**Background**

Converting shops and a printing-trade training workshop handle heavy rolls of film, laminate and foil. Two people now roll them off pallets and lever them onto machines. They need a pillar-mounted, hand-guided pneumatic manipulator that grips a roll by its core, carries it weightless and turns it from lying to standing. Sixty a year are wanted.

**Goals**

- Carry 300 kg and pass a static proof load of 375 kg.
- Take rolls 400 to 700 mm wide and up to 550 mm across, on 76.2 mm (3 inch) cores.
- Pick up lying rolls with the core 350 to 1,600 mm above the floor, and stand them on end on a 150 mm pallet.
- Serve 1.0 to 2.1 m from the pillar's axis at every height, turning all round without a stop.
- Lift at 0.25 m/s.
- When parked, stay put against a 150 N sideways push at the roll.
- If the air fails, keep the roll gripped and the arm still. If a roll is lost, rise no more than 250 mm.
- Keep a lift control and a stop 0.9 to 1.4 m above the floor at every tool height, with 100 mm for a hand (ISO 13854) between these controls and a standing roll.

**Constraints**

- The only supply is dry shop air, 0.6 to 0.7 MPa, at most 1,500 l/min (free air), through G3/4.
- Indoor concrete floor; footprint at most 800 mm square; 4.2 m clear height; nothing more than 1.0 m behind the pillar's axis.
- At most 750 kg, for the site's fork truck.
- Fifty rolls a shift, one shift, for ten years.
- The maker is a steel fabricator with ordinary machine tools. It has no foundry tooling, and its mill takes workpieces whole only up to about 800 mm.

# The design

**What 300 kg does at the end of an arm**

A 700 mm roll has its middle about 450 mm from the tool's vertical axis. With that axis 2.6 m out, the roll alone gives 2.94 kN × 3.05 m = 9.0 kN m. Arm and tool bring the overturning moment to an estimated 13.6 kN m. It turns with the arm, so the pillar sees it reverse, while the turret above the slew joint sees it mainly from the front.

**Carrying the weight**

| Question | Option | Result |
|---|---|---|
| Balance | Counterweight only | 300 × 1,350/785 = 516 kg more at the tail: breaks the 750 kg limit |
| | Air cylinder, small counterweight | Chosen |
| Lift | Carriage on a column | Needs about 1.3 m of cylinder stroke, and the load's moment presses on its guides |
| | Parallelogram arm | Chosen: 382 mm of stroke gives 1,470 mm of lift |
| Tool | Hung on a rope | The roll hangs 450 mm off centre and would tip it |
| | Rigid drop tube | Chosen |
| Grip | Jaws held out by air alone | Lose the roll with the air |
| | Jaws on shallow wedges | Chosen: the roll tightens them |

The arms are 1,350 mm between pivots and 190 mm apart, and the forearm is 1,050 mm. They swing from 30° down to 36° up. A parallelogram keeps the tool upright, and the lifting moment doesn't depend on where the elbow points.

**The lift cylinder and its lock**

Lifting takes an estimated 6.9 kN m with the arm level: 2.94 × 1.35 = 4.0 for the roll, the rest dead weight. The cylinder pulls on a tail 350 mm behind the pivot, so it needs 19.7 kN. A 200 mm bore with a 40 mm rod would need 0.65 MPa, more than a 0.6 MPa line gives. A 250 mm bore needs 0.41 MPa. A regulator limits it to 0.46 MPa, or 22 kN and 7.7 kN m. The cylinder's lever shortens toward both ends of the lift much as the load's does, so the balance stays nearly even.

A spring-applied rod lock of 25 kN holds 25 × 0.35 = 8.75 kN m without air. Overspeed and blocking valves are screwed together on the cylinder's port, with no hose between to burst.

**Three vertical joints pushed by hand**

Slew, elbow and swivel each have a flanged spindle in two opposed taper roller bearings. At the slew their middles are 104 mm apart, so 13.6 kN m puts up to 131 kN on each. The 100 mm spindle, bored 32, has 140 MPa of plain bending. Its 12 mm fillet raises that to an estimated 250, against a yield of 460.

Each joint has a disc brake, set by springs with 4.2 kN and freed by air. With friction of 0.4 on two pads:

| Joint | Holds | 150 N at the roll's far end |
|---|---|---|
| Slew | 2 × 0.4 × 4,200 × 0.1705 = 573 N m | 150 × 3.40 = 510 N m |
| Elbow | 430 N m | 150 × 1.85 = 278 N m |
| Swivel | 430 N m | 150 × 0.80 = 120 N m |

Elbow and swivel have buffered stops to protect their hoses. The slew has none, because its air comes up through a rotary union on the spindle.

**Sections that follow from the moments**

- Pillar: 168 × 10 tube, 13.6 kN m / 185 cm³ = 73 MPa, a range of 147 when the load slews half round. A 6.35 wall would have 217. The turret above isn't fully reversed and keeps 6.35. Gussets run out to ground toes on the pillar.
- Arms: 100 × 100 × 6 box. With the forearm out sideways they share about 6 kN m of twist, which flat bars would not resist.
- Forearm: 80 × 110 × 6 box, just under 100 MPa at the elbow.
- Drop tube: 76.2 × 5, 1.33 kN m / 18.7 cm³ = 71 MPa. With the spacers asked for below, 1.62 / 18.7 = 87.
- Anchors: eight M16 on a 700 mm floor plate. A corner anchor pulls 13.6 kN m × 455 / (6 × 322²) = 10 kN.

**Gripping and turning the roll**

The 72 mm mandrel leaves 4 mm in the core. A tandem cylinder pushes two toothed jaws up 6° wedges, out to 82.5 mm. A hanging roll drags them the same way. With friction of 0.15 on the wedges and air at 0.6 MPa they press with (2,943 + 2,236 N)/0.259 = 20 kN, so a core friction of 0.15 holds the roll, with nothing to spare. Twice the load, as is usual for friction grips, takes 5.89/31.4 = 0.19, which pull tests on the slickest cores must prove before release. Six degrees lies under the friction angle of 8.5°, so set jaws stay set without air.

Tilting a level roll takes 2.94 × 0.45 = 1.33 kN m. One 100 mm cylinder gives 0.76 kN m at 0.6 MPa; two give 1.52. That leaves too little for friction and the mandrel, so before release both must grow to 125 mm bore, 1.52 × 1.25² = 2.38 kN m, with room made for them between the handle's rails. Piloted check valves hold them if the air fails. The room has still to be worked out: two cylinders about 136 mm wide leave 294 − 2 × 136 = 22 mm between the handle's carriage plates, and one ribbon of tubes that runs there takes 29, so rails, lugs and levers must be spaced anew.

**Controls within reach from floor to top**

The handle slides 622 mm on two rails and carries two rows of controls, 908 mm apart in height, each with a load lever and a stop. With the tool lowest the upper row can stand at 1.28 m; with it highest the lower row can stand at 1.21 m. A spring balancer takes 50 N of the handle's weight. The rest lies on a clamped support, so the floor or a foot can lift the handle off.

**How it is made at 60 a year**

Without casting tooling, the frames are weldments of cut plate, tube and turned bosses.

| Family | Material | Process |
|---|---|---|
| Base and fork gussets, ribs, saddles, rail bars | S235 | Laser or saw, welded in |
| Pillar, arms, forearm, drop tube, post | S355 tube | Saw, drill; cope the post's end |
| Cheeks, flanges, levers, lugs | S355 plate | Laser, drill, bore |
| Bearing housings, pivot bosses | S355 hollow bar | Turn; seats finished after welding |
| Spindles, pins | 42CrMo4, pre-hardened | Turn |
| Pivot and elbow caps, seal rings, pivot sleeves | C45 | Turn |
| Jaws, wedges | 42CrMo4 | Laser, harden, grind |
| Jaw carrier | Aluminium 7075 | Saw, mill |
| Mandrel tube and nose | S355, hard chromed | Saw and slot; turn |
| Control box, lid | DC01 sheet, 1.5 mm | Laser, bend |

Arms and forearm are too long for the mill, so their coped ends are short pieces, butt-welded on. Their bearing seats are bored after welding, with the far end on a stand. Shims under the pivot caps and calipers take up what welding leaves. Cylinders, rod lock, calipers, bearings, rails and valves are bought.

**Air lines**

Supply runs in 16 mm tube through the union and filter regulator to the lift, with a 3 litre reservoir on an 8 mm branch. One conduit carries the tool's supply and nine 4 mm signal tubes along the arms, with a bow at the head for the top of the lift. Two ribbons of small tubes reach the sliding handle.

**Assembly and service**

Floor plate, pillar and the bench-built slew unit come first, then turret, fork, arms, head and lift cylinder, then forearm, drop tube, tool and handle. A covered hand hole reaches the union. The jaw pins drift out through holes in the mandrel, which frees the jaws. Resetting the slew bearings means lifting the machine off its pillar: the price of a nut inside the stub.

**Against the brief**

The model doesn't yet have the changes asked for before release: it still has the 100 mm tilt cylinders, without the room for larger ones, and lacks the spacers and their means of passing the roll's push on to the valve.

| Target | Verdict |
|---|---|
| 300 kg | Lift: 7.7 kN m against 6.9 by calculation, to be tested with the heavier tilt cylinders and the spacers. Tilt missed: 1.52 kN m against 1.33 leaves too little for friction and the mandrel's own weight; the larger bore is to be tested at 0.6 MPa with the longest spacer. Grip at twice the load hangs on the pull tests |
| 375 kg proof | To be tested on the rod lock, 8.75 against 7.9 kN m. Tilt missed at 0.6 MPa: 3.68 × 0.45 = 1.66 kN m against 1.52, so the proof must wait for the 125 mm bore and its 2.38 |
| Roll sizes | Lying: met, but a 400 mm roll has only the inner teeth in its core, so its grip is to be tested. On end: missed under 650 mm wide, as the nose stands out; these need a stand that lets it through. Before release, spacers fastened at the mandrel's root and matched to the roll's width must bring the core out over the nose and all the teeth, and pass the roll's push on to the valve there that lets it be lifted; at 300 kg that takes 2.94 × 0.55 = 1.62 kN m to tilt and adds 0.3 to the overturning moment |
| Core height 350 to 1,600 mm | Met, 316 to 1,785 |
| 150 mm pallet | Met for rolls from 650 mm wide, missed for narrower ones without the spacers; the mandrel clears a standing 700 mm roll on up to 310 mm |
| 1.0 to 2.1 m, all round | Met, 0.83 to 2.34 at the worst heights |
| 0.25 m/s, 1,500 l/min | 18.3 l × 5 = 92 l of free air in 5.9 s, about 940 l/min; to be tested |
| 150 N push | Elbow and swivel met by calculation. Slew to be tested: it holds only while the pads' friction stays above 0.36 |
| Air failure | Held by lock, brakes, wedges and check valves; to be tested |
| Lost roll | Estimated rise 150 to 190 mm; to be tested |
| Controls, hand gap | Met: 1.28 m with the tool lowest, 1.21 m with it highest; about 130 mm |
| Footprint, height, tail | Met: 700 mm, 3.79 m, 0.90 m |
| 750 kg | Met at an estimated 585 to 670 kg; to be weighed |
| Ten years | Not shown. At about 250 shifts a year it means 50 × 250 × 10 = 125,000 rolls, for which the fatigue of the welds on pillar, turret, arms, forearm and drop tube must be worked out before release. Pillar welds to be tested and inspected |
| Air inlet, 60 a year | Met: G3/4, no dedicated tooling |

design.py (build123d, millimetres) builds the pieces and their assembly, and ends with product, the parts list, where each made piece names the folder of its shop programs. Its other words: bodies: what moves as one, the first standing still; joins: how the copies of a body hold; joints: a tree, each at 0 in the pose drawn; stops: copies that meet at the end of a range; loops: pins that close a linkage; followers: pushed along until they touch; cables: drawn only; order: each copy with the way it comes from, and how far; show: about six seconds of the product at work; stands: false if it is held, hung or bolted down; mounted: what a wall, door or bench holds; along: threaded on before the wire is fixed; in_place: wound, tied or threaded where it sits; carries: the load of its use; yearly: how many are made in a year; spec: the ratings, loads, sizes and flows of such a product; aside: pushed off its place meanwhile; drives: what moves each axis; tools: tool points with their payload. Part 1 of 5:

FILE: design.py
"""Pillar-mounted pneumatic roll manipulator, 300 kg: slew, parallelogram lift, elbow, swivel and tilting core mandrel."""
import math
from collections import namedtuple

from build123d import *


# Stock plate and sheet
T2, T3, T5, T6, T8, T10, T13, T16, T19 = 1.52, 3.04, 4.76, 6.35, 7.94, 9.53, 12.7, 15.88, 19.05
WELD_GAP = 0.2  # round a tube, boss or bar that is welded into a cut-out
LEAD = 1  # lead-in chamfer of bores, spigots and shaft ends

# Metric coarse threads: pitch, tap drill, clearance hole
PITCH = {4: 0.7, 5: 0.8, 6: 1, 8: 1.25, 10: 1.5, 12: 1.75, 16: 2}
CORE = {4: 3.3, 5: 4.2, 6: 5, 8: 6.8, 10: 8.5, 12: 10.2, 16: 14}
CLEAR = {4: 4.5, 5: 5.5, 6: 6.6, 8: 9, 10: 11, 12: 13.5, 16: 17.5}
HEAD_SEAT = 2.24  # countersink of an ISO 10642 head, in diameters
G_HALF, G_THREE_QUARTER, G_PITCH = 20.96, 26.44, 1.814  # ISO 228 G1/2 and G3/4
G_EIGHTH, G_EIGHTH_PITCH = 9.73, 0.907  # ISO 228 G1/8
G_QUARTER, G_QUARTER_PITCH = 13.16, 1.337  # ISO 228 G1/4
SUPPLY = 16  # nylon tube, 13 inside, from the inlet to the lift cylinder

SLEW, LIFT, ELBOW, SWIVEL, TILT = -91, 6.5, 135, -20, 2
LIFT_DOWN, LIFT_UP, ELBOW_SWING, TILT_SWING = -30, 36, 150, 90

# Axes
PIVOT_Z = 2625  # upper pivot of the fork
ARM, ARM_GAP, TAIL = 1350, 190, 350
HEAD_REACH, FOREARM = 200, 1050


def polar(radius, angle):
    return radius * math.cos(math.radians(angle)), radius * math.sin(math.radians(angle))


def circle_of(radius, count, start=0):
    return [polar(radius, start + 360 * k / count) for k in range(count)]


def corners(x, y):
    return [(x, y), (-x, y), (-x, -y), (x, -y)]


def square_of(half):
    """Corners and mid-sides of a square."""
    return [(i * half, j * half) for i in (-1, 0, 1) for j in (-1, 0, 1) if i or j]


# Base and pillar
FLOOR, BASE = 700, 580
GROUT_HOLE, GROUT_CORNER, BASE_HOLE = 460, 30, 140
BASE_TOP = 2 * T16
ANCHORS, BASE_SCREWS = square_of(322), square_of(250)
JACK_SCREWS = [(250, -190), (190, 250), (-250, 190), (-190, -250)]
COLUMN_D = 168
PILLAR_WALL, TURRET_WALL = 10, 6.35  # the pillar's bending reverses as the load slews, the turret's doesn't
COLUMN_R = COLUMN_D / 2
GUSSET_R, GUSSET_H, GUSSET_ARC = 305, 358, 620
TOE = 2  # gussets and ribs run out into the pillar, and their weld toes are ground smooth
PILLAR_TOP = 1216
PILLAR_L = PILLAR_TOP - T19 - BASE_TOP
INLET_Z = 200  # above the base plate, at the back
FLANGE_D = 250
FLANGE_BOLTS = circle_of(109, 6, 30)
# Beside these bolts the welds lie in bevels, under fillets of 6 on the stub and 4 on the fork: each has the throat of a 12 fillet, and leaves 1.5 of land
STUB_BEVEL, CHEEK_BEVEL = 6, 8
SIX = range(0, 360, 60)
RECESS, HOSE_HOLE = 4, 110
UNION_SCREWS, UNION_THREAD = [(22, 0), (-22, 0)], 12  # on top of the slew spindle

# The three vertical joints: a flanged spindle in two opposed taper roller bearings
Taper = namedtuple("Taper", "d outer width cup")
Tab = namedtuple("Tab", "d t key deep")
Rim = namedtuple("Rim", "t hub_d d")  # a spindle's flange has its full thickness out to hub_d, and tapers to t at d
Unit = namedtuple("Unit", "housing_d length gap flange_d flange_t spigot_d spigot_h collar_d seal_w big small span pitch nut_d nut_h tab fillet grease rim", defaults=[None])
# With 300 kg at full reach the slew spindle's fillet has 250 MPa in tension under 13.6 kN m, and the elbow spindle's 220 under 5.9 kN m; the bar yields at 460
J1 = Unit(175, 175, 2, FLANGE_D, 40, 60, 8, 130, 12, Taper(100, 150, 32, 24), Taper(90, 140, 32, 24), 136, 2, 120, 16, Tab(126, 1.75, 10, 3.5), 12, (90, 66), Rim(22, 160, 246))  # 32020 X, 32018 X, KM 18, MB 18
J3 = Unit(132, 148, 2, 186, 28, 50, 15, 100, 12, Taper(75, 115, 25, 19), Taper(65, 100, 23, 17.5), 112, 2, 85, 12, Tab(92, 1.5, 8, 2.5), 10, (180, 80), Rim(18, 118, 140))  # 32015 X, 32013 X, KM 13, MB 13
J4 = Unit(108, 122, 2, 155, 16, 50, 16, 68, 8, Taper(55, 90, 23, 17.5), Taper(50, 80, 20, 15.5), 90, 1.5, 70, 11, Tab(74, 1.25, 6, 2.5), 4, (270, 103))  # 32011 X, 32010 X, KM 10, MB 10
SEAL_GAP, RELIEF_W, NIPPLE_THREAD = 2, 4, 8
SEAT_UNDER = 0.03  # interference of outer rings in their seats (N7); the load turns with the spindles, so the cones slide on (j6)
SPIGOT_PLAY = 0.2  # in pilots that are bored before welding
AIR_BORE = 32
ELBOW_CAP_SCREWS, SWIVEL_CAP_SCREWS = circle_of(58, 4, 45), circle_of(47, 4, 45)
ELBOW_CAP_T, SWIVEL_CAP_T, CAP_THREAD = 10, 8, 12

# Brakes and stops
SLEW_DISC_D, ARM_DISC_D = 365, 280
CALIPER_MOUNT = 70  # from the middle of the disc to the caliper's foot
CALIPER_SHIM_D, CALIPER_SHIM = 25, 2  # 0 to 4 mm are chosen under each ear, in tenths, until both pad gaps are equal: a welded bracket may be 2 out
CALIPER_BRACKET = CALIPER_MOUNT + CALIPER_SHIM
CALIPER_POT, CALIPER_EARS = (-12, 0), [(-12, 58), (-12, -58)]  # from the disc's rim
CALIPER_SEAT, CALIPER_OVER, CALIPER_NOTCH = 72, 4, 14  # a bracket's half width, its reach past the rim, and its way for the release rod
PAD_GAP = 0.6
PEG_D, PEG_R, PEG_START = 18, 104, 15  # a peg is the head of an M12 screw, in any of twelve holes
Buffer = namedtuple("Buffer", "d high m stud")
ELBOW_BUFFER, SWIVEL_BUFFER = Buffer(25, 25, 8, 8), Buffer(16, 10, 6, 6)
STOP_W, STOP_L, STOP_HOLE = 2 * (PEG_R * math.sin(math.radians(PEG_START)) - SWIVEL_BUFFER.high) - PEG_D, 30, 7.5
ELBOW_STOP_T, ELBOW_STOP_H, ELBOW_STOP_HOLE, BUFFER_THREAD = 25, 30, 19, 10
SLEW_CALIPER, SWIVEL_CALIPER = 120, -35
COLLAR_D, COLLAR_SCREWS = 222, circle_of(100, 6, 30)
COLLAR_T = 11.5  # welded from beneath, then faced square to the bearing seats

# Turret and fork
STUB_TOP = PILLAR_TOP - RECESS + 1 + J1.length
TURRET_FOOT = STUB_TOP + J1.gap + J1.flange_t
TURRET_BOTTOM = TURRET_FOOT + T19
SLEW_DISC_Z = TURRET_BOTTOM - CALIPER_BRACKET
COLLAR_Z = SLEW_DISC_Z - T8 / 2 - COLLAR_T
TURRET_L = 770
TURRET_TOP = TURRET_BOTTOM + TURRET_L + T19
TURRET_RIB_W, TURRET_RIB_T = 15, 10
GUARD_TURN, GUARD_W, GUARD_H = 120, 30, 115
FORK_FOOT, FORK_TOP, FORK_W = TURRET_TOP + T19, 2828, 150
FORK_GUSSET_X = 28
SADDLE_Y, SADDLE_SCREWS, SADDLE_THREAD = 114, (-22, 22), 17
TANK_SADDLES, BOX_SADDLES = (1703, 2060), (1730, 2094)
AIR_UNIT_Y, AIR_UNIT_Z = 175, 1597
HAND_HOLE_Z, HAND_HOLE_W, HAND_HOLE_H = 1565, 60, 150  # under the reservoir
COVER_ARC, COVER_H, COVER_SCREWS = 50, 184, (-84, 84)

# Pivots of the parallelogram and of the tilt
BOSS_D, BOSS_L = 90, 144
PIN_D, PIN_L, PIN_THREAD = 40, 180, 22
ROLLER_D, ROLLER_W = 68, 38  # NNF 5008
CAP_D, CAP_T, CAP_SEAT = 75, 12, 50
CHEEK_Y = (FORK_W + T16) / 2
PIVOT_OUT = FORK_W / 2 + T16
SHIM_D, SHIM = 62, 1  # DIN 988; 0 to 2 mm are chosen under each cap, to suit the welded width
CAP_Y = PIVOT_OUT + SHIM

# Arms, links, tail and lift cylinder
ARM_BOX, ARM_WALL, ARM_END = 100, 6, 14
ARM_SEAM = 62  # the tubes are too long for the mill: their coped ends are butt-welded on and ground flush
LINK_X, LINK_R, SLEEVE_HOLE, SLEEVE_L = 388, 32, 36, 126
SLEEVE_D = SLEEVE_HOLE - WELD_GAP
BUSH_D, BUSH_OUTER, BUSH_L = 20, 24, 16
LINK_PIN_L, LINK_SEAT = 128, 16
WASHER_D, WASHER_T, WASHER_THREAD = 45, 9, 19
TAIL_OUT = ARM_BOX / 2 + T13
TAIL_TIE_X, TAIL_TIE_SCREWS, TIE_THREAD = -420, (-14, 18), 21
WEIGHT_AT, WEIGHT_D, TRIM_T = (-785, -145), 210, T5
WEIGHT_BOLTS = [(35, 0), (-35, 0)]
EYE_D, EYE_W, EYE_L, EYE_M, EYE_PITCH, EYE_THREAD = 35, 30, 70, 28, 1.5, 29  # short rod eye GIHR-K 35
FOOT_W, FOOT_SLOT = 122, 43  # ISO 15552 clevis AB6
FOOT_BUSH, FOOT_BUSH_L = 41, 40
LIFT_FOOT, LIFT_EYE = (-310, 1660), (-TAIL, 8)  # here the balance varies least over the lift
LIFT_BORE, LIFT_ROD_D, LIFT_STROKE, LIFT_CLOSED = 250, 40, 382, 766
LOCK_L, LOCK_FLANGE, LOCK_SCREWS, LOCK_THREAD = 125, 14, circle_of(72, 4, 45), 26  # the rod lock on its front cap
ARM_CLIPS, FOREARM_CLIPS, DROP_CLIPS = (430, 780, 1080), (115, 460, 846), (200, 520)
CLIP_ASIDE, CLIP_UP, CONDUIT = 22, 14, 21.2

# Head, from its upper pivot
HEAD_R, HEAD_FRONT, HEAD_BOTTOM = 48, 278, -90
DECK_BACK, DECK_FRONT, LOWER_DECK = 70, HEAD_REACH + J3.housing_d / 2, -78
ELBOW_MOUTH = 52  # the housing is welded beneath each deck
MAST_CLIP = (22, 145)
ELBOW_DISC_Z = ELBOW_MOUTH + J3.gap + J3.flange_t
FOREARM_Z = ELBOW_DISC_Z + T8 + T16

# Forearm, from its underside
FORE_W, FORE_H, FORE_WALL, FORE_END = 80, 110, 6, 43
FORE_HEEL, FORE_SEAM = 40, 90  # the seam as on the arms
HUB_SCREWS = [polar(78, a) for a in (67.5, 112.5, 157.5, 202.5, 247.5, 292.5)]
FORE_CLIP_Y = 5
SWIVEL_MOUTH = -2
SWIVEL_DISC_Z = SWIVEL_MOUTH - J4.gap - J4.flange_t - T8

# Drop tube, adapter and post
DROP_D, DROP_WALL, DROP_L = 76.2, 5, 810
DROP_CLIP_TURN = 157
TOOL_SCREWS = circle_of(63, 6, 30)
ADAPTER_D, ADAPTER_L, ADAPTER_BORE = 100, 70, 25
POST_X, POST_Y, POST_WALL, POST_END, POST_TOP = 60, 80, 5, 38, 800
DROP_TOP = SWIVEL_DISC_Z - T13
ADAPTER_TOP = DROP_TOP - DROP_L - 2 * T13
TOOL_DROP = ADAPTER_TOP - ADAPTER_L - 2 * T13 - POST_TOP

# Tool, from the tilt axis; x points back to the operator
BEAM_W, BEAM_H, BEAM_Z, ACCESS_D = 45, 30, 685, 20
CROSS_ARMS = (150, 435)
HOSE_WAY_X, HOSE_WAY = 46, (44, 14)  # through the cross arms
LEVER_SLOT_AT, LEVER_SLOT = (-43, 30), (28, 12)
TILT_TOP, TILT_EYE = (155, 858), (162, -117)
TILT_BORE, TILT_STROKE, TILT_CLOSED = 100, 280, 696  # ISO 15552
Clevis = namedtuple("Clevis", "width slot bolt")
TOP_CLEVIS, ROD_CLEVIS = Clevis(75, 25, 80), Clevis(40, 20, 40)  # ISO 15552 AB6, DIN 71752 G20x80
CLEVIS_PLAY, BOLT_SPACER = 0.2, TOP_CLEVIS.bolt - TOP_CLEVIS.width
MANIFOLD_SCREWS, MANIFOLD_ENDS = (505, 635), (531, 609)
MOUNT_X, MANDREL_Z, MOUNT_W, MOUNT_H = -78, 32, 190, 150
RAIL_Y, BAR, BAR_X, BAR_FROM, BAR_TO = 172, 25, 75, 73, 1239
RAIL_FROM, RAIL_TO, RAIL_W, RAIL_H, BLOCK_L, BLOCK_H = 100, 1212, 20, 17.5, 77.5, 30  # HGR20 rail, HGH20CA block
RAIL_SCREWS = range(RAIL_FROM + 40, RAIL_TO - 30, 60)
BLOCK_SCREWS = corners(16, 18)
SLIDE_STOP, STOP_SINK, RAIL_THREAD, BLOCK_THREAD = 20, (14, 10), 13, 6
STOP_PAD = 6
SLIDE_STOPS = (RAIL_FROM - STOP_PAD - SLIDE_STOP / 2, RAIL_TO + STOP_PAD + SLIDE_STOP / 2)
BALANCER_Z, BALANCER_SCREWS, ROPE_EYE_Z = 600, [(0, -14), (0, 14)], 1195  # behind the far rail
HANDLE_TOP, BRACE_Z, CARRIAGE_END, RAIL_CLAMP_L = 797, 415, 36, 24
RAIL_CLAMP_Z = BRACE_Z - BLOCK_L / 2 - STOP_PAD - RAIL_CLAMP_L / 2  # the handle only rests on the clamp, and is free to rise off it
REST_PAD = (40, 10)
HANDLE_D, HANDLE_WALL, HANDLE_BEND, HANDLE_LEAN, HANDLE_LEG = 28, 2.5, 90, 8, 1335
HANDLE_FOOT, HANDLE_KNEE = BAR_X + BLOCK_H + T6, 280
BRACE_D, BRACE_SHORT, BRACE_COPE = 25, 6, HANDLE_D
BRACE_L = HANDLE_KNEE - HANDLE_FOOT + (HANDLE_TOP - BRACE_Z) * math.tan(math.radians(HANDLE_LEAN))  # to the leg's middle
STATION_L, STATIONS, TRIM_AT = 152, (184, 1101), 620  # down the handle's legs
CLAMP_SCREWS, CLAMP_EYE, CLAMP_H, CLAMP_SLIT, CLAMP_THREAD = (-21, 21), (-28, 54), 19, 1, 9

# Mandrel for a 76.2 mm (3 inch) core, from its mounting face
MANDREL_D, MANDREL_WALL, MANDREL_END, NOSE_L = 72, 6, 645, 16
ROLL_WIDEST = 700
MANDREL_BORE = MANDREL_D - 2 * MANDREL_WALL
ROOT_D, ROOT_T, ROOT_PILOT, ROOT_SPIGOT, ROOT_BORE = 120, 23, 5, 12, 32
ROOT_SCREWS, GRIP_SCREWS = circle_of(48, 4, 45), circle_of(22.5, 3)
GRIP_BORE, GRIP_ROD_D, GRIP_L, GRIP_STROKE, GRIP_PORTS = 50, 16, 186, 50, (-8, 8)
PUSH_Z, PUSH_D, PUSH_T, PUSH_HOLE, PUSH_PLAY, ROD_THREAD = 234, 46, 12, 12.2, 0.3, 26
CARRIER, CARRIER_THREAD, JAW_SLOT = 42, 15, 8.4
WEDGES, WEDGE_L, WEDGE_TIP, WEDGE_PINS, WEDGE_PIN_D = (314, 456), 130, 3, (70, 112), 8
WEDGE_PIN_FIT, WEDGE_HOLE = WEDGE_PIN_D - 0.02, WEDGE_PIN_D + 0.2
JAW_SLOPE = 6  # under the angle of friction: set jaws stay set without air
JAW_FROM, JAW_BACK, JAW_BELLY = 224, 31, 11.5
TEETH, TOOTH_PITCH, TOOTH_H = 13, 6, 2
JAW_TO = max(WEDGES) + TEETH * TOOTH_PITCH
JAW_PIN_AT, JAW_PIN_R, JAW_PIN_D, JAW_PIN_HOLE = 56, 16.5, 5, 7
JAW_RISE = GRIP_STROKE * math.tan(math.radians(JAW_SLOPE))
JAW_RAMP, JAW_RAMP_W = math.hypot(GRIP_STROKE, JAW_RISE) + 1, JAW_PIN_D + 0.6
JAW_WAY = (JAW_FROM - 1, JAW_TO + GRIP_STROKE + 3)  # centres of the slots' ends
NOSE_SCREW_Z, NOSE_SPIGOT, NOSE_SINK, NOSE_THREAD, OIL_HOLES = 631, 26, 0.7, 13, (172, 360, 555)
NOSE_FIT, NOSE_SEAT = MANDREL_BORE - 0.5, HEAD_SEAT * 6 + 2 * NOSE_SINK
CARRIER_TO = MANDREL_END - NOSE_SPIGOT
CARRIER_SCREWS = circle_of(14, 2, 135)
ROLL_VALVE_AT = (30, 60)  # beside the root, on the far side
JAW_VALVE_Y, JAW_VALVE_THREAD, JAW_MISS = 15.5, 8, 42  # the teeth meet a core after 20 of the stroke and are buried after 39; then the push collar meets the jaw valve
FEELER_D, FEELER_T, FEELER_TRAVEL, FEELER_PLAY = 44, 9, 4, 0.5  # the button in the nose stands proud by its travel
FEELER_FLOOR = NOSE_L - FEELER_T - 1
NOSE_VALVE_THREAD, NOSE_VALVE_ROOM, NOSE_VALVE_PORT, NOSE_VALVE_WAY = 14, (16, 18), 9, 8
SENSE, SENSE_HOLE, SENSE_WAYS = 3, 4.5, [polar(28.2, a) for a in (150, 210)]  # the tubes of the jaw and nose valves pass the grip cylinder and the root

# Control box, from the middle of its back
BOX_W, BOX_H, BOX_D, BOX_X, BOX_Z = 250, 410, 158, -35, 1912
BEND_R, RELIEF_H, CORNER_GAP, LID_LIP, LID_GAP = 2, 2, 0.5, 24, 0.25
BEND_OUT = BEND_R + T2
BOX_SCREWS = [(BOX_X - x, z - BOX_Z) for z in BOX_SADDLES for x in SADDLE_SCREWS]
STANDOFFS, STANDOFF_H = corners(98, 155), 12
LID_SCREWS, LID_SCREW_Z = (-150, 150), BOX_D - 11
STEM_AT = (BOX_X, AIR_UNIT_Y - SADDLE_Y)
LOW_GROMMETS, LIFT_GROMMET, PILOT_GROMMET, CONDUIT_GROMMET = [(30, 40), (75, 60)], (78, 40), (78, 75), (45, 106)
LOCK_GROMMET, LOCK_BUNDLE = (104, 110), 9
GROMMET_HOLE, SUPPLY_HOLE, CONDUIT_HOLE, GROMMET_LIP = 14, 22, 28, 1.5
VALVE_Z = STANDOFF_H + T3
VALVES = {"manifold": (0, -115), "empty": (-72, -45), "limit": (-10, -45), "trip": (42, -45), "start": (42, 56),
          "load": (-10, 20), "match": (-10, 76), "selector": (-10, 132), "shuttle": (-72, 20), "volume": (-72, 100)}
VALVE_SCREWS = (-15, 15)

UP = (Align.CENTER, Align.CENTER, Align.MIN)
DOWN = (Align.CENTER, Align.CENTER, Align.MAX)


# ---------------------------------------------------------------- sketches and features that recur

def outline(*points, plane=Plane.XY):
    """A polygon through (x, y), with a third number where a corner is rounded."""
    with BuildSketch(plane) as sketch:
        Polygon(*[p[:2] for p in points], align=None)
        for p in points:
            if len(p) > 2:
                fillet(sketch.vertices().sort_by_distance((p[0], p[1], 0))[0], p[2])
    face = sketch.sketch.face()
    return face if face.normal_at().dot(plane.z_dir) > 0 else -face


def half_section(*points):
    """Half the section of a round piece through (radius, z), with a third number where a corner is chamfered."""
    path = []
    for before, p, after in zip(points[-1:] + points[:-1], points, points[1:] + points[:1]):
        at = Vector(p[:2])
        path += [tuple(at + (Vector(q[:2]) - at).normalized() * p[2])[:2] for q in (before, after)] if len(p) > 2 else [p]
    return outline(*path, plane=Plane.XZ)


def facing(origin, way):
    """A work plane on a face that looks the given way."""
    return Plane(origin=origin, z_dir=way)


def holes(d, places):
    with Locations(*places):
        Hole(d / 2)


def bore(d, depth):
    Cylinder(d / 2, depth, align=DOWN, mode=Mode.SUBTRACT)


def drilled(d, depth):
    """A blind hole that ends in the drill's point."""
    bore(d, depth)
    with Locations((0, 0, -depth)):
        Cone(0, d / 2, d / 2 / math.tan(math.radians(59)), align=DOWN, mode=Mode.SUBTRACT)


def drill_depth(m, thread):
    return thread + math.ceil(3 * PITCH[m])


def tapped(m, thread):
    drilled(CORE[m], drill_depth(m, thread))
    bore(m, thread)


def countersink(m):
    """The seat of an ISO 10642 head."""
    Cone(CLEAR[m] / 2, HEAD_SEAT * m / 2, (HEAD_SEAT * m - CLEAR[m]) / 2, align=DOWN, mode=Mode.SUBTRACT)


def box_section(w, h, wall):
    """Cold-formed hollow section across X."""
    with BuildSketch(Plane.YZ) as sketch:
        RectangleRounded(w, h, 2 * wall)
        RectangleRounded(w - 2 * wall, h - 2 * wall, wall, mode=Mode.SUBTRACT)
    return sketch.sketch


def tube(d, wall, length):
    with BuildPart() as part:
        with BuildSketch():
            Circle(d / 2)
            Circle(d / 2 - wall, mode=Mode.SUBTRACT)
        extrude(amount=length)
    return part.part


def flange(d, t, centre, *patterns):
    """A round plate; each pattern is a hole size and its places."""
    with BuildPart() as part:
        Cylinder(d / 2, t, align=UP)
        Hole(centre / 2)
        for size, places in patterns:
            holes(size, places)
    return part.part


def rib(t, *points):
    with BuildPart() as part:
        extrude(outline(*points), t)
    return part.part


def turned(*points):
    with BuildPart() as part:
        revolve(half_section(*points), Axis.Z)
    return part.part


def spun(x, y, angle):
    c, s = polar(1, angle)
    return x * c - y * s, x * s + y * c


def caliper_ears(disc_d, angle=0):
    return [spun(disc_d / 2 + x, y, angle) for x, y in CALIPER_EARS]


def caliper_seat(disc_d, angle=0):
    """The outer edge of a caliper's bracket."""
    end, notch, side = disc_d / 2 + CALIPER_OVER, disc_d / 2 + CALIPER_POT[0] - CALIPER_NOTCH / 2, CALIPER_NOTCH / 2
    half = [(end, -CALIPER_SEAT, 5), (end, -side), (notch, -side, 5)]
    return [(*spun(x, y, angle), *r) for x, y, *r in half + [(x, -y, *r) for x, y, *r in half[::-1]]]


# ---------------------------------------------------------------- base and pillar

def make_floor_plate():
    with BuildPart() as part:
        with BuildSketch():
            RectangleRounded(FLOOR, FLOOR, 5)
            RectangleRounded(GROUT_HOLE, GROUT_HOLE, GROUT_CORNER, mode=Mode.SUBTRACT)
        extrude(amount=T16)
        holes(18, ANCHORS)
        holes(12, BASE_SCREWS)
    return part.part


def make_base_plate():
    with BuildPart() as part:
        with BuildSketch():
            RectangleRounded(BASE, BASE, 5)
            Circle(BASE_HOLE / 2, mode=Mode.SUBTRACT)
        extrude(amount=T16)
        holes(CLEAR[12], BASE_SCREWS)
        holes(12, JACK_SCREWS)
    return part.part


def make_base_gusset():
    with BuildPart() as part:
        with BuildSketch():
            with BuildLine():
                Polyline((COLUMN_R + TOE, GUSSET_H), (COLUMN_R, GUSSET_H), (COLUMN_R, 10), (COLUMN_R + 10, 0), (GUSSET_R, 0), (GUSSET_R, 22))
                RadiusArc((GUSSET_R, 22), (COLUMN_R + TOE, GUSSET_H), GUSSET_ARC)
            make_face()
        extrude(amount=T13)
        holes(20, [(COLUMN_R + 26, 34)])
    return part.part


def make_pillar_tube():
    with BuildPart() as part:
        add(tube(COLUMN_D, PILLAR_WALL, PILLAR_L))
        with Locations(facing((0, COLUMN_R, INLET_Z), (0, 1, 0))):
            bore(G_THREE_QUARTER, 2 * PILLAR_WALL)  # air inlet
    return part.part


def make_pillar_flange():
    with BuildPart() as part:
        seat = J1.housing_d / 2 + 0.05
        revolve(half_section((HOSE_HOLE / 2, 0), (FLANGE_D / 2, 0), (FLANGE_D / 2, T19), (seat, T19, 0.5), (seat, T19 - RECESS), (HOSE_HOLE / 2, T19 - RECESS)), Axis.Z)
        holes(CLEAR[16], FLANGE_BOLTS)
    return part.part


def make_pillar_rib():
    return rib(T10, (COLUMN_R, 0), (COLUMN_R, -105), (COLUMN_R + TOE, -105), (122, -25), (122, 0))


# ---------------------------------------------------------------- bearing units of slew, elbow and swivel

def seats(unit):
    """Depths below the housing's mouth of the back faces of the big cone and cup, and of the small cup and cone."""
    big = unit.seal_w + SEAL_GAP
    return big, big + unit.big.width, big + unit.span - unit.small.width, big + unit.span


def spindle_end(unit):
    return seats(unit)[3] + unit.nut_h + 5


def grease_port(unit):
    angle, depth = unit.grease
    return facing((*polar(unit.housing_d / 2, angle), -depth), (*polar(1, angle), 0))


def keyway(unit):
    """For the tab washer: its floor's radius, the centres of its ends along Z, and its width."""
    return unit.small.d / 2 - unit.tab.deep - 0.5, (-spindle_end(unit), -seats(unit)[3]), unit.tab.key + 1


def housing(unit, cap_screws=()):
    """The mouth is at z = 0 and takes the seal and the big cup; the small cup goes in from the far end."""
    _, big_cup, small_cup, _ = seats(unit)
    outer, big, small = unit.housing_d / 2, (unit.big.outer - SEAT_UNDER) / 2, (unit.small.outer - SEAT_UNDER) / 2
    waist = unit.small.outer / 2 - round(0.14 * (unit.small.outer - unit.small.d))
    step = unit.big.outer / 2 - round(0.14 * (unit.big.outer - unit.big.d))
    with BuildPart() as part:
        revolve(half_section((outer, 0, LEAD), (big, 0, LEAD), (big, -big_cup), (step, -big_cup), (step, -big_cup - 6), (waist, -big_cup - 6), (waist, -small_cup),
                             (small, -small_cup), (small, -unit.length, LEAD), (outer, -unit.length, LEAD)), Axis.Z)
        with Locations(grease_port(unit)):
            bore(CORE[6], outer)
            bore(6, NIPPLE_THREAD)
        if cap_screws:
            with Locations(*[facing((x, y, -unit.length), (0, 0, -1)) for x, y in cap_screws]):
                tapped(5, CAP_THREAD)
    return part.part


def spindle(unit, m, screws, air=0):
    """In the housing's coordinates: spigot, flange with its hub, a wide fillet, two cone seats, relief groove, lock nut thread and keyway."""
    _, _, small_cup, small_cone = seats(unit)
    face, end = unit.gap + unit.flange_t, spindle_end(unit)
    big, small, spigot = unit.big.d / 2, unit.small.d / 2, (unit.spigot_d - SPIGOT_PLAY) / 2
    relief = small - unit.pitch * 0.75
    floor, (low, high), key = keyway(unit)
    edge, rim = unit.flange_d / 2, unit.rim
    underside = [(edge, face - rim.t, LEAD), (rim.d / 2, face - rim.t), (rim.hub_d / 2, unit.gap)] if rim else [(edge, unit.gap, LEAD)]
    with BuildPart() as part:
        revolve(half_section((air / 2, face + unit.spigot_h), (spigot, face + unit.spigot_h, LEAD), (spigot, face), (edge, face, LEAD), *underside,
                             (big, unit.gap), (big, 3 - small_cup, LEAD), (small, 3 - small_cup),
                             (small, RELIEF_W + 1 - small_cone), (relief, RELIEF_W + 1 - small_cone), (relief, 1 - small_cone), (small, 1 - small_cone),
                             (small, -end, 1.5), (air / 2, -end)), Axis.Z)
        fillet(part.edges().sort_by_distance((0, big, unit.gap))[0], unit.fillet)
        with BuildSketch(Plane(origin=(floor, 0, (low + high) / 2), x_dir=(0, 0, 1), z_dir=(1, 0, 0))):
            SlotCenterToCenter(high - low, key)
        extrude(amount=2 * unit.tab.deep, mode=Mode.SUBTRACT)
        holes(m, screws)
    return part.part


def seal_ring(unit):
    """Bridges the spindle's fillet, backs the big cone and carries the seal's lip."""
    inner, outer, foot = unit.big.d / 2 + 0.05, unit.collar_d / 2, -seats(unit)[0]
    return turned((inner, unit.gap, unit.fillet), (outer, unit.gap), (outer, foot, LEAD), (inner, foot, 0.5))


def make_slew_housing():
    return housing(J1)


def make_slew_spindle():
    with BuildPart() as part:
        add(spindle(J1, 16, FLANGE_BOLTS, AIR_BORE))
        with Locations(*[(x, y, J1.gap + J1.flange_t + J1.spigot_h) for x, y in UNION_SCREWS]):
            tapped(5, UNION_THREAD)
    return part.part


def make_slew_seal_ring():
    return seal_ring(J1)


def make_stub_flange():
    seat = J1.housing_d / 2 + WELD_GAP
    with BuildPart() as part:
        revolve(half_section((seat, 0), (FLANGE_D / 2, 0), (FLANGE_D / 2, T19), (seat, T19, STUB_BEVEL)), Axis.Z)
        holes(CLEAR[16], FLANGE_BOLTS)
    return part.part


def make_stub_collar():
    return flange(COLLAR_D, COLLAR_T, J1.housing_d + 2 * WELD_GAP, (8, COLLAR_SCREWS))


def make_stub_rib():
    high = COLLAR_Z - PILLAR_TOP - T19
    return rib(T10, (J1.housing_d / 2, 0), (122, 0), (COLLAR_D / 2 - 1, high), (J1.housing_d / 2, high))


def make_slew_disc():
    with BuildPart() as part:
        add(flange(SLEW_DISC_D, T8, J1.housing_d + 1, (CLEAR[8], COLLAR_SCREWS)))
        with Locations(*[(x, y, T8) for x, y in COLLAR_SCREWS]):
            countersink(8)
    return part.part


# ---------------------------------------------------------------- turret and fork

def make_turret_flange():
    return flange(FLANGE_D, T19, J1.spigot_d, (CLEAR[16], FLANGE_BOLTS))


def make_turret_tube():
    middle = HAND_HOLE_Z - TURRET_BOTTOM
    with BuildPart() as part:
        add(tube(COLUMN_D, TURRET_WALL, TURRET_L))
        with Locations(facing((0, COLUMN_R, AIR_UNIT_Z - TURRET_BOTTOM), (0, 1, 0))):
            bore(G_THREE_QUARTER, 2 * TURRET_WALL)  # air outlet
        with BuildSketch(Plane(origin=(0, 0, middle), x_dir=(0, 0, 1), z_dir=(0, -1, 0))):
            SlotOverall(HAND_HOLE_H, HAND_HOLE_W)  # a hand reaches the rotary union and both its tubes
        extrude(amount=COLUMN_D, mode=Mode.SUBTRACT)
        with Locations(*[facing((0, -COLUMN_R, middle + z), (0, -1, 0)) for z in COVER_SCREWS]):
            bore(5, 2 * TURRET_WALL)
    return part.part


def make_hand_hole_cover():
    """Rolled to the turret, about +X."""
    with BuildPart() as part:
        with BuildSketch(Plane.XZ.rotated((0, 0, -COVER_ARC / 2))):
            with Locations((COLUMN_R + T2 / 2, 0)):
                Rectangle(T2, COVER_H)
        revolve(axis=Axis.Z, revolution_arc=COVER_ARC)
        with Locations(*[facing((COLUMN_R + T2, 0, z), (1, 0, 0)) for z in COVER_SCREWS]):
            bore(CLEAR[5], 2 * T2)
    return part.part


def make_turret_rib():
    with BuildPart() as part:
        Box(TURRET_RIB_W, TURRET_RIB_T, TURRET_L, align=UP)
    return part.part


def make_hose_guard():
    """Stands on a rib, behind the hose from the turret to the filter regulator."""
    root = COLUMN_R + TURRET_RIB_W
    return rib(T6, (root, -GUARD_H / 2), (root + GUARD_W, -GUARD_H / 2, 5), (root + GUARD_W, GUARD_H / 2, 5), (root, GUARD_H / 2))


def make_cylinder_bracket():
    """The turret's rear rib, grown into an arm for the lift cylinder's foot."""
    x, z = LIFT_FOOT[0], LIFT_FOOT[1] - TURRET_BOTTOM
    with BuildPart() as part:
        extrude(outline((-COLUMN_R, 0), (-COLUMN_R, TURRET_L), (-110, TURRET_L), (-125, z + 130, 100), (-175, z + 40, 40), (x - 40, z + 40, 39), (x - 40, z - 34, 32), (-150, 35, 60), (-122, 0)), T19)
        holes(FOOT_BUSH, [(x, z)])
    return part.part


def make_slew_brake_bracket():
    root = COLUMN_R + TURRET_RIB_W
    with BuildPart() as part:
        extrude(outline((root, -30), (108, -30), (145, -CALIPER_SEAT, 5), *caliper_seat(SLEW_DISC_D), (145, CALIPER_SEAT, 5), (108, 30), (root, 30)), T13)
        holes(CLEAR[10], caliper_ears(SLEW_DISC_D))
    return part.part


def make_saddle():
    """Carries the control box or the reservoir."""
    with BuildPart() as part:
        extrude(outline((-34, 60), (34, 60), (34, SADDLE_Y), (-34, SADDLE_Y)), T19)
        Hole(COLUMN_R + WELD_GAP)
        with Locations(*[facing((x, SADDLE_Y, T19 / 2), (0, 1, 0)) for x in SADDLE_SCREWS]):
            tapped(8, SADDLE_THREAD)
    return part.part


def make_fork_cheek():
    """Its top face looks outward, and has the weld bevel at the foot."""
    high = FORK_TOP - FORK_FOOT
    with BuildPart() as part:
        extrude(outline((-70, 0), (70, 0), (54, high, 14), (-54, high, 14)), T16)
        chamfer(part.edges().sort_by_distance((0, 0, T16))[0], CHEEK_BEVEL)
        holes(CAP_SEAT, [(0, PIVOT_Z - FORK_FOOT), (0, PIVOT_Z - ARM_GAP - FORK_FOOT)])
    return part.part


def make_fork_bridge():
    with BuildPart() as part:
        Box(80, FORK_W, T13, align=UP)
    return part.part


def make_fork_gusset():
    return rib(T10, (PIVOT_OUT, CHEEK_BEVEL), (PIVOT_OUT + 5, 0), (120, 0), (120, 12), (PIVOT_OUT + 6, 135), (PIVOT_OUT, 135))


def make_centring_plug():
    """Welded into the fork's flange, it centres the fork on the turret."""
    r = (J1.spigot_d - SPIGOT_PLAY) / 2
    return turned((0, 4), (r + 5, 4, LEAD), (r + 5, 0), (r, 0), (r, -T19 - 10, LEAD), (0, -T19 - 10))


# ---------------------------------------------------------------- pivots, arms and tail

def make_pivot_boss():
    end, seat, shoulder, waist = BOSS_L / 2, (ROLLER_D - SEAT_UNDER) / 2, BOSS_L / 2 - ROLLER_W, ROLLER_D / 2 - 4
    return turned((BOSS_D / 2, end, LEAD), (seat, end, LEAD), (seat, shoulder), (waist, shoulder), (waist, -shoulder), (seat, -shoulder), (seat, -end, LEAD), (BOSS_D / 2, -end, LEAD))


def make_pivot_sleeve():
    """Spaces the inner rings."""
    end = BOSS_L / 2 - ROLLER_W
    return turned((PIN_D / 2 + 0.2, end, 0.5), (24.5, end, 0.5), (24.5, -end, 0.5), (PIN_D / 2 + 0.2, -end, 0.5))


def pin(m, thread, *profile):
    """Symmetric about z = 0, tapped at both ends."""
    end = profile[0][1]
    with BuildPart() as part:
        revolve(half_section((0, end), *profile, *[(p[0], -p[1], *p[2:]) for p in profile[::-1]], (0, -end)), Axis.Z)
        with Locations(facing((0, 0, end), (0, 0, 1)), facing((0, 0, -end), (0, 0, -1))):
            tapped(m, thread)
    return part.part


def make_pivot_pin():
    return pin(12, PIN_THREAD, (PIN_D / 2 - 0.005, PIN_L / 2, LEAD))


def make_pivot_cap():
    """Its sleeve seats in the cheek, carries the pin and bears on the inner ring."""
    sleeve = CAP_Y - BOSS_L / 2
    with BuildPart() as part:
        revolve(half_section((CLEAR[12] / 2, CAP_T), (CAP_D / 2, CAP_T, 2), (CAP_D / 2, 0), (CAP_SEAT / 2 - 0.02, 0), (CAP_SEAT / 2 - 0.02, -sleeve, LEAD),
                             (PIN_D / 2 + 0.015, -sleeve, 0.5), (PIN_D / 2 + 0.015, 0), (CLEAR[12] / 2, 0)), Axis.Z)
        with Locations((0, 0, CAP_T)):
            countersink(12)
    return part.part


def arm_tube(clips=()):
    with BuildPart() as part:
        extrude(Pos(ARM_SEAM, 0, 0) * box_section(ARM_BOX, ARM_BOX, ARM_WALL), ARM - 2 * ARM_SEAM)
        with Locations(Plane.XZ):
            holes(SLEEVE_HOLE, [(LINK_X, 0)])
        for x in clips:
            with Locations((x, -CLIP_ASIDE, ARM_BOX / 2)):
                bore(5, 2 * ARM_WALL)
    return part.part


def make_arm_end():
    with BuildPart() as part:
        extrude(Pos(ARM_END, 0, 0) * box_section(ARM_BOX, ARM_BOX, ARM_WALL), ARM_SEAM - ARM_END)
        with Locations(Plane.XZ):
            Hole(BOSS_D / 2 + WELD_GAP)
    return part.part


def make_upper_arm():
    return arm_tube(ARM_CLIPS)


def make_lower_arm():
    return arm_tube()


def make_tail_plate():
    x, z = WEIGHT_AT
    with BuildPart() as part:
        extrude(outline((140, -38, 10), (140, 38, 10), (20, 78, 200), (-TAIL, 44, 400), (-605, 30, 260), (x - 75, z + 45, 50), (x - 45, z - 70, 45), (x + 50, z - 55, 40), (-620, -55, 140),
                        (-TAIL, -48, 400), (20, -78, 200)), T13)
        Hole(BOSS_D / 2 + WELD_GAP)
        holes(EYE_D, [LIFT_EYE])
        holes(CLEAR[12], [(TAIL_TIE_X, z) for z in TAIL_TIE_SCREWS])
        with Locations(WEIGHT_AT):
            holes(CLEAR[16], WEIGHT_BOLTS)
    return part.part


def make_tail_tie():
    return pin(12, TIE_THREAD, (12.5, ARM_BOX / 2, LEAD))


def make_counterweight():
    with BuildPart() as part:
        revolve(half_section((0, 0), (WEIGHT_D / 2, 0, 2), (WEIGHT_D / 2, ARM_BOX, 2), (0, ARM_BOX)), Axis.Z)
        holes(CLEAR[16], WEIGHT_BOLTS)
    return part.part


def make_trim_weight():
    with BuildPart() as part:
        Cylinder(WEIGHT_D / 2, TRIM_T, align=UP)
        holes(CLEAR[16], WEIGHT_BOLTS)
    return part.part


def make_link_sleeve():
    end, seat = SLEEVE_L / 2, BUSH_OUTER / 2
    return turned((SLEEVE_D / 2, end, LEAD), (seat, end, 0.5), (seat, end - BUSH_L), (seat - 1, end - BUSH_L), (seat - 1, BUSH_L - end), (seat, BUSH_L - end), (seat, -end, 0.5), (SLEEVE_D / 2, -end, LEAD))


def make_link_pin():
    seat = LINK_SEAT / 2 - 0.02
    return pin(10, WASHER_THREAD, (seat, LINK_PIN_L / 2 + 12, 0.5), (seat, LINK_PIN_L / 2), (BUSH_D / 2 - 0.025, LINK_PIN_L / 2, 0.5))


def make_link():
    with BuildPart() as part:
        with BuildSketch():
            SlotCenterToCenter(ARM_GAP, 2 * LINK_R, rotation=90)
        extrude(amount=T13)
        holes(LINK_SEAT, [(0, ARM_GAP / 2), (0, -ARM_GAP / 2)])
    return part.part


def make_pin_washer():
    with BuildPart() as part:
        revolve(half_section((CLEAR[10] / 2, 0), (WASHER_D / 2, 0), (WASHER_D / 2, WASHER_T, 2), (CLEAR[10] / 2, WASHER_T)), Axis.Z)
        with Locations((0, 0, WASHER_T)):
            countersink(10)
    return part.part


def make_rod_pin():
    return pin(10, WASHER_THREAD, (EYE_D / 2 - 0.025, TAIL_OUT - 0.3, LEAD))


def make_foot_pin():
    return pin(10, WASHER_THREAD, (EYE_D / 2 - 0.025, FOOT_W / 2 - 0.3, LEAD))


def make_eye_spacer():
    long = (ARM_BOX - EYE_W) / 2 - 0.3
    return turned((EYE_D / 2 + 0.2, 0, 0.5), (22, 0, 0.5), (22, long, 0.5), (EYE_D / 2 + 0.2, long, 0.5))


# ---------------------------------------------------------------- head and elbow

def make_head_cheek():
    low = -ARM_GAP - HEAD_R
    with BuildPart() as part:
        extrude(outline((-HEAD_R, HEAD_R, 47), (-HEAD_R, low, 47), (HEAD_R, low, 47), (HEAD_R, HEAD_BOTTOM, 100), (HEAD_FRONT, HEAD_BOTTOM, 8), (HEAD_FRONT, HEAD_R, 3)), T16)
        holes(CAP_SEAT, [(0, 0), (0, -ARM_GAP)])
    return part.part


def make_head_deck():
    with BuildPart() as part:
        extrude(outline((DECK_BACK, -FORK_W / 2), (DECK_FRONT, -FORK_W / 2), (DECK_FRONT, FORK_W / 2), (DECK_BACK, FORK_W / 2)), T10)
        holes(J3.housing_d + 2 * WELD_GAP, [(HEAD_REACH, 0)])
        with Locations((DECK_FRONT, 0)):
            Box(40, 70, 3 * T10, mode=Mode.SUBTRACT)
    return part.part


def make_head_front():
    with BuildPart() as part:
        Box(HEAD_R - LOWER_DECK, FORK_W, T10, align=UP)
    return part.part


def make_head_shelf():
    root = DECK_FRONT + T10 - HEAD_REACH
    with BuildPart() as part:
        extrude(outline((root, -CALIPER_SEAT), *caliper_seat(ARM_DISC_D), (root, CALIPER_SEAT)), T13)
        holes(CLEAR[10], caliper_ears(ARM_DISC_D))
    return part.part


# About the elbow's axis, with +Y toward the pillar: each buffer meets the peg squarely, and stands so far outside its circle that the spindle's flange passes with 3 to spare
ELBOW_GAP, BUFFER_OUT = 180 - ELBOW_SWING, 4
BUFFER_X, BUFFER_Y = spun(-PEG_D / 2 - ELBOW_BUFFER.high, PEG_R + BUFFER_OUT, -ELBOW_GAP)
ELBOW_BUFFER_SEATS = [facing((side * BUFFER_X, BUFFER_Y, ELBOW_STOP_HOLE), (*polar(1, 270 + side * (90 - ELBOW_GAP)), 0)) for side in (1, -1)]


def make_elbow_stop():
    """Carries a buffer on each mitred end."""
    half = [(BUFFER_X + y * math.tan(math.radians(ELBOW_GAP)), BUFFER_Y + y) for y in (-ELBOW_STOP_T / 2, ELBOW_STOP_T / 2)]
    with BuildPart() as part:
        extrude(outline(*half, *[(-x, y) for x, y in half[::-1]]), ELBOW_STOP_H)
        with Locations(*ELBOW_BUFFER_SEATS):
            tapped(ELBOW_BUFFER.m, BUFFER_THREAD)
    return part.part


def make_conduit_mast():
    """Holds the conduit in the one sector that the forearm never sweeps."""
    (x, z), front, shoulder = MAST_CLIP, HEAD_REACH - BUFFER_Y - ELBOW_STOP_T / 2, HEAD_R + 28
    with BuildPart() as part:
        extrude(outline((DECK_BACK, HEAD_R), (front, HEAD_R), (front, shoulder), (52, shoulder, 5), (x + 14, z + 14, 8), (x - 22, z + 14, 8), (x, HEAD_R + 10, 8), (DECK_BACK, HEAD_R + 10, 5)), T8)
        holes(5, [MAST_CLIP])
    return part.part


def make_elbow_housing():
    return housing(J3, ELBOW_CAP_SCREWS)


def make_elbow_spindle():
    return spindle(J3, 12, HUB_SCREWS)


def make_elbow_seal_ring():
    return seal_ring(J3)


def end_cap(unit, d, t, screws, dome):
    spigot = unit.small.outer / 2 - 0.1
    with BuildPart() as part:
        revolve(half_section((0, -2), (spigot, -2, 0.5), (spigot, 0), (d / 2, 0), (d / 2, t, LEAD), (spigot - 4, t), (spigot - 16, t + dome), (0, t + dome)), Axis.Z)
        holes(CLEAR[5], screws)
        with Locations(*[(x, y, t) for x, y in screws]):
            countersink(5)
    return part.part


def make_elbow_cap():
    return end_cap(J3, J3.housing_d, ELBOW_CAP_T, ELBOW_CAP_SCREWS, 3)


def arm_disc(unit, screws, first_peg):
    return flange(ARM_DISC_D, T8, unit.spigot_d + 0.4, (CLEAR[12], circle_of(PEG_R, 12, first_peg)), (CLEAR[12], screws))


def make_elbow_disc():
    return arm_disc(J3, HUB_SCREWS, 0)


# ---------------------------------------------------------------- forearm and swivel

def make_forearm():
    with BuildPart() as part:
        extrude(Pos(-FORE_HEEL, 0, 0) * box_section(FORE_W, FORE_H, FORE_WALL), FORE_HEEL + FOREARM - FORE_SEAM)
        with Locations(*[(x, FORE_CLIP_Y, FORE_H / 2) for x in FOREARM_CLIPS]):
            bore(5, 2 * FORE_WALL)
    return part.part


def make_forearm_flange():
    return flange(J3.flange_d, T16, J3.spigot_d, (CLEAR[12], HUB_SCREWS))


def make_forearm_end():
    with BuildPart() as part:
        extrude(Pos(-FORE_SEAM, 0, 0) * box_section(FORE_W, FORE_H, FORE_WALL), FORE_SEAM - FORE_END)
        Hole(J4.housing_d / 2 + WELD_GAP)
    return part.part


def make_forearm_cap():
    with BuildPart() as part:
        with BuildSketch():
            RectangleRounded(FORE_H, FORE_W, 2 * FORE_WALL)
        extrude(amount=T5)
    return part.part


def make_forearm_rib():
    return rib(T10, (0, 0), (46, 0), (46, 50), (8, FORE_H - 2 * FORE_WALL), (0, FORE_H - 2 * FORE_WALL))


def make_swivel_housing():
    return housing(J4, SWIVEL_CAP_SCREWS)


def make_tip_gusset():
    """Stiffens the swivel's housing on the forearm and carries the caliper."""
    slot = FORE_W / 2 + 0.04
    with BuildPart() as part:
        extrude(outline((0, -slot), (-135, -slot), (-135, -slot - 8), (-15, -72, 100), *caliper_seat(ARM_DISC_D, SWIVEL_CALIPER), (50, 72, 60), (-135, slot + 8), (-135, slot), (0, slot)), T13)
        Hole(J4.housing_d / 2 + WELD_GAP)
        holes(CLEAR[10], caliper_ears(ARM_DISC_D, SWIVEL_CALIPER))
    return part.part


def make_stop_block():
    """Carries a buffer on each side for the swivel's peg."""
    with BuildPart() as part:
        Box(STOP_L, STOP_W, T16, align=UP)
        with Locations(facing((0, 0, STOP_HOLE), (0, 1, 0))):
            Hole(SWIVEL_BUFFER.m / 2)
    return part.part


def make_swivel_spindle():
    return spindle(J4, 12, TOOL_SCREWS)


def make_swivel_seal_ring():
    return seal_ring(J4)

def make_swivel_cap():
    return end_cap(J4, J4.housing_d, SWIVEL_CAP_T, SWIVEL_CAP_SCREWS, 6)


def make_swivel_disc():
    return arm_disc(J4, TOOL_SCREWS, PEG_START)


# ---------------------------------------------------------------- drop tube, adapter and post

DROP_CLIP_SEATS = [facing((*polar(DROP_D / 2, DROP_CLIP_TURN), DROP_L - z), (*polar(1, DROP_CLIP_TURN), 0)) for z in DROP_CLIPS]


def make_drop_tube():
    with BuildPart() as part:
        add(tube(DROP_D, DROP_WALL, DROP_L))
        with Locations(*DROP_CLIP_SEATS):
            bore(5, 2 * DROP_WALL)
    return part.part


def make_tool_flange():
    return flange(J4.flange_d, T13, J4.spigot_d, (CLEAR[12], TOOL_SCREWS))


def make_drop_rib():
    return rib(T8, (DROP_D / 2, 0), (75, 0), (75, 12), (DROP_D / 2 + 8, 130), (DROP_D / 2, 130))


def make_adapter_hub():
    spigot, face, end = (J4.spigot_d - SPIGOT_PLAY) / 2, ADAPTER_L / 2, ADAPTER_L / 2 + T13 + 6
    return turned((ADAPTER_BORE / 2, end), (spigot, end, LEAD), (spigot, face), (ADAPTER_D / 2, face, LEAD), (ADAPTER_D / 2, -face, LEAD), (spigot, -face), (spigot, -end, LEAD), (ADAPTER_BORE / 2, -end))


def make_adapter_flange():
    return flange(J4.flange_d, T13, J4.spigot_d + 2 * WELD_GAP, (12, TOOL_SCREWS))


def make_adapter_rib():
    return rib(T8, (ADAPTER_D / 2, 0), (75, 0), (ADAPTER_D / 2 + 8, ADAPTER_L), (ADAPTER_D / 2, ADAPTER_L))


def make_post():
    """Lies along X; its Z is the tool's x."""
    with BuildPart() as part:
        extrude(Pos(POST_END, 0, 0) * box_section(POST_Y, POST_X, POST_WALL), POST_TOP - POST_END)
        with Locations(Plane.XZ):
            Hole(BOSS_D / 2 + WELD_GAP)
        with Locations(*[facing((x, POST_Y / 2, 0), (0, 1, 0)) for x in MANIFOLD_SCREWS]):
            bore(5, 2 * POST_WALL)
    return part.part


def make_post_rib():
    return rib(T8, (POST_X / 2, 0), (POST_X / 2, -92), (POST_X / 2 + 8, -92), (75, -15), (75, 0))


def make_beam_web():
    """Takes the tilt cylinders' thrust from the cross beam up into the flange."""
    front, foot = POST_X / 2, BEAM_Z + BEAM_H / 2 - POST_TOP
    return rib(T16, (front, 0), (front, foot), (front + BEAM_W, foot), (front + BEAM_W, 0))


BEAM_ACCESS = [(x - (POST_X + BEAM_W) / 2, y) for x, y in TOOL_SCREWS if x > 1]


def make_cross_beam():
    with BuildPart() as part:
        Box(BEAM_W, 2 * RAIL_Y - BAR, BEAM_H)
        holes(ACCESS_D, BEAM_ACCESS)  # a driver reaches the flange screws through these
    return part.part


def make_cylinder_lug():
    x, z = TILT_TOP
    front, foot = POST_X / 2, BEAM_Z + BEAM_H / 2
    with BuildPart() as part:
        extrude(outline((front, foot), (front + BEAM_W, foot), (92, z - 27, 12), (x + 24, z - 24, 23), (x + 24, z + 38, 28), (42, z + 34, 45)), T16)
        holes(BUSH_OUTER, [TILT_TOP])
    return part.part


def make_cross_arm():
    half = [(BAR_X - 9, RAIL_Y - BAR / 2), (BAR_X - BAR, RAIL_Y - BAR / 2), (BAR_X - BAR, RAIL_Y + BAR / 2), (38, RAIL_Y + BAR / 2, 5), (14, 75), (0, POST_Y / 2 + 12),
            (0, POST_Y / 2 + WELD_GAP), (POST_X / 2, POST_Y / 2 + WELD_GAP, 2 * POST_WALL - 1)]
    with BuildPart() as part:
        with BuildSketch():
            add(outline(*half, *[(x, -y, *r) for x, y, *r in half[::-1]]))
            with Locations((HOSE_WAY_X, 0)):
                SlotOverall(*HOSE_WAY, rotation=90, mode=Mode.SUBTRACT)
        extrude(amount=T8)
    return part.part


def make_rail_bar():
    with BuildPart() as part:
        with Locations((BAR_FROM, 0, 0)):
            Box(BAR_TO - BAR_FROM, BAR, BAR, align=(Align.MIN, Align.CENTER, Align.MAX))
        for m, places in ((5, RAIL_SCREWS), (8, SLIDE_STOPS)):
            with Locations(*[(x, 0) for x in places]):
                tapped(m, RAIL_THREAD)
        with Locations(facing((ROPE_EYE_Z, -BAR / 2, -BAR / 2), (0, -1, 0))):
            tapped(8, RAIL_THREAD)
    return part.part


def make_slide_stop():
    with BuildPart() as part:
        Box(SLIDE_STOP, BAR, SLIDE_STOP, align=UP)
        with Locations((0, 0, SLIDE_STOP)):
            CounterBoreHole(CLEAR[8] / 2, STOP_SINK[0] / 2, STOP_SINK[1])
    return part.part


# ---------------------------------------------------------------- holder and mandrel

def make_lever():
    x, z = TILT_EYE
    back = MOUNT_X + T16
    with BuildPart() as part:
        extrude(outline((back, -34), (-10, -46, 40), (28, -46, 20), (98, -114, 160), (x + 16, z - 32, 22), (x + 29, z + 12, 21), (112, -62, 120), (30, 50, 200), (-15, 86, 40), (back, 92)), T16)
        Hole(CAP_SEAT / 2)
        holes(BUSH_OUTER, [TILT_EYE])
        with BuildSketch():
            with Locations(LEVER_SLOT_AT):
                SlotOverall(*LEVER_SLOT, rotation=90)
        extrude(amount=T16, mode=Mode.SUBTRACT)
    return part.part


def make_mount_plate():
    with BuildPart() as part:
        with BuildSketch():
            RectangleRounded(MOUNT_H, MOUNT_W, 5)
        extrude(amount=T16)
        Hole(MANDREL_BORE / 2 + 0.2)
        holes(CLEAR[12], ROOT_SCREWS)
        holes(16, [ROLL_VALVE_AT])
    return part.part


def make_mandrel_root():
    r = MANDREL_BORE / 2
    with BuildPart() as part:
        revolve(half_section((ROOT_BORE / 2, -ROOT_PILOT), (r, -ROOT_PILOT, LEAD), (r, 0), (ROOT_D / 2, 0, LEAD), (ROOT_D / 2, ROOT_T, LEAD), (r - 0.25, ROOT_T),
                             (r - 0.25, ROOT_T + ROOT_SPIGOT, LEAD), (ROOT_BORE / 2, ROOT_T + ROOT_SPIGOT)), Axis.Z)
        holes(12, ROOT_SCREWS)
        holes(CLEAR[5], GRIP_SCREWS)
        holes(SENSE_HOLE, SENSE_WAYS)
    return part.part
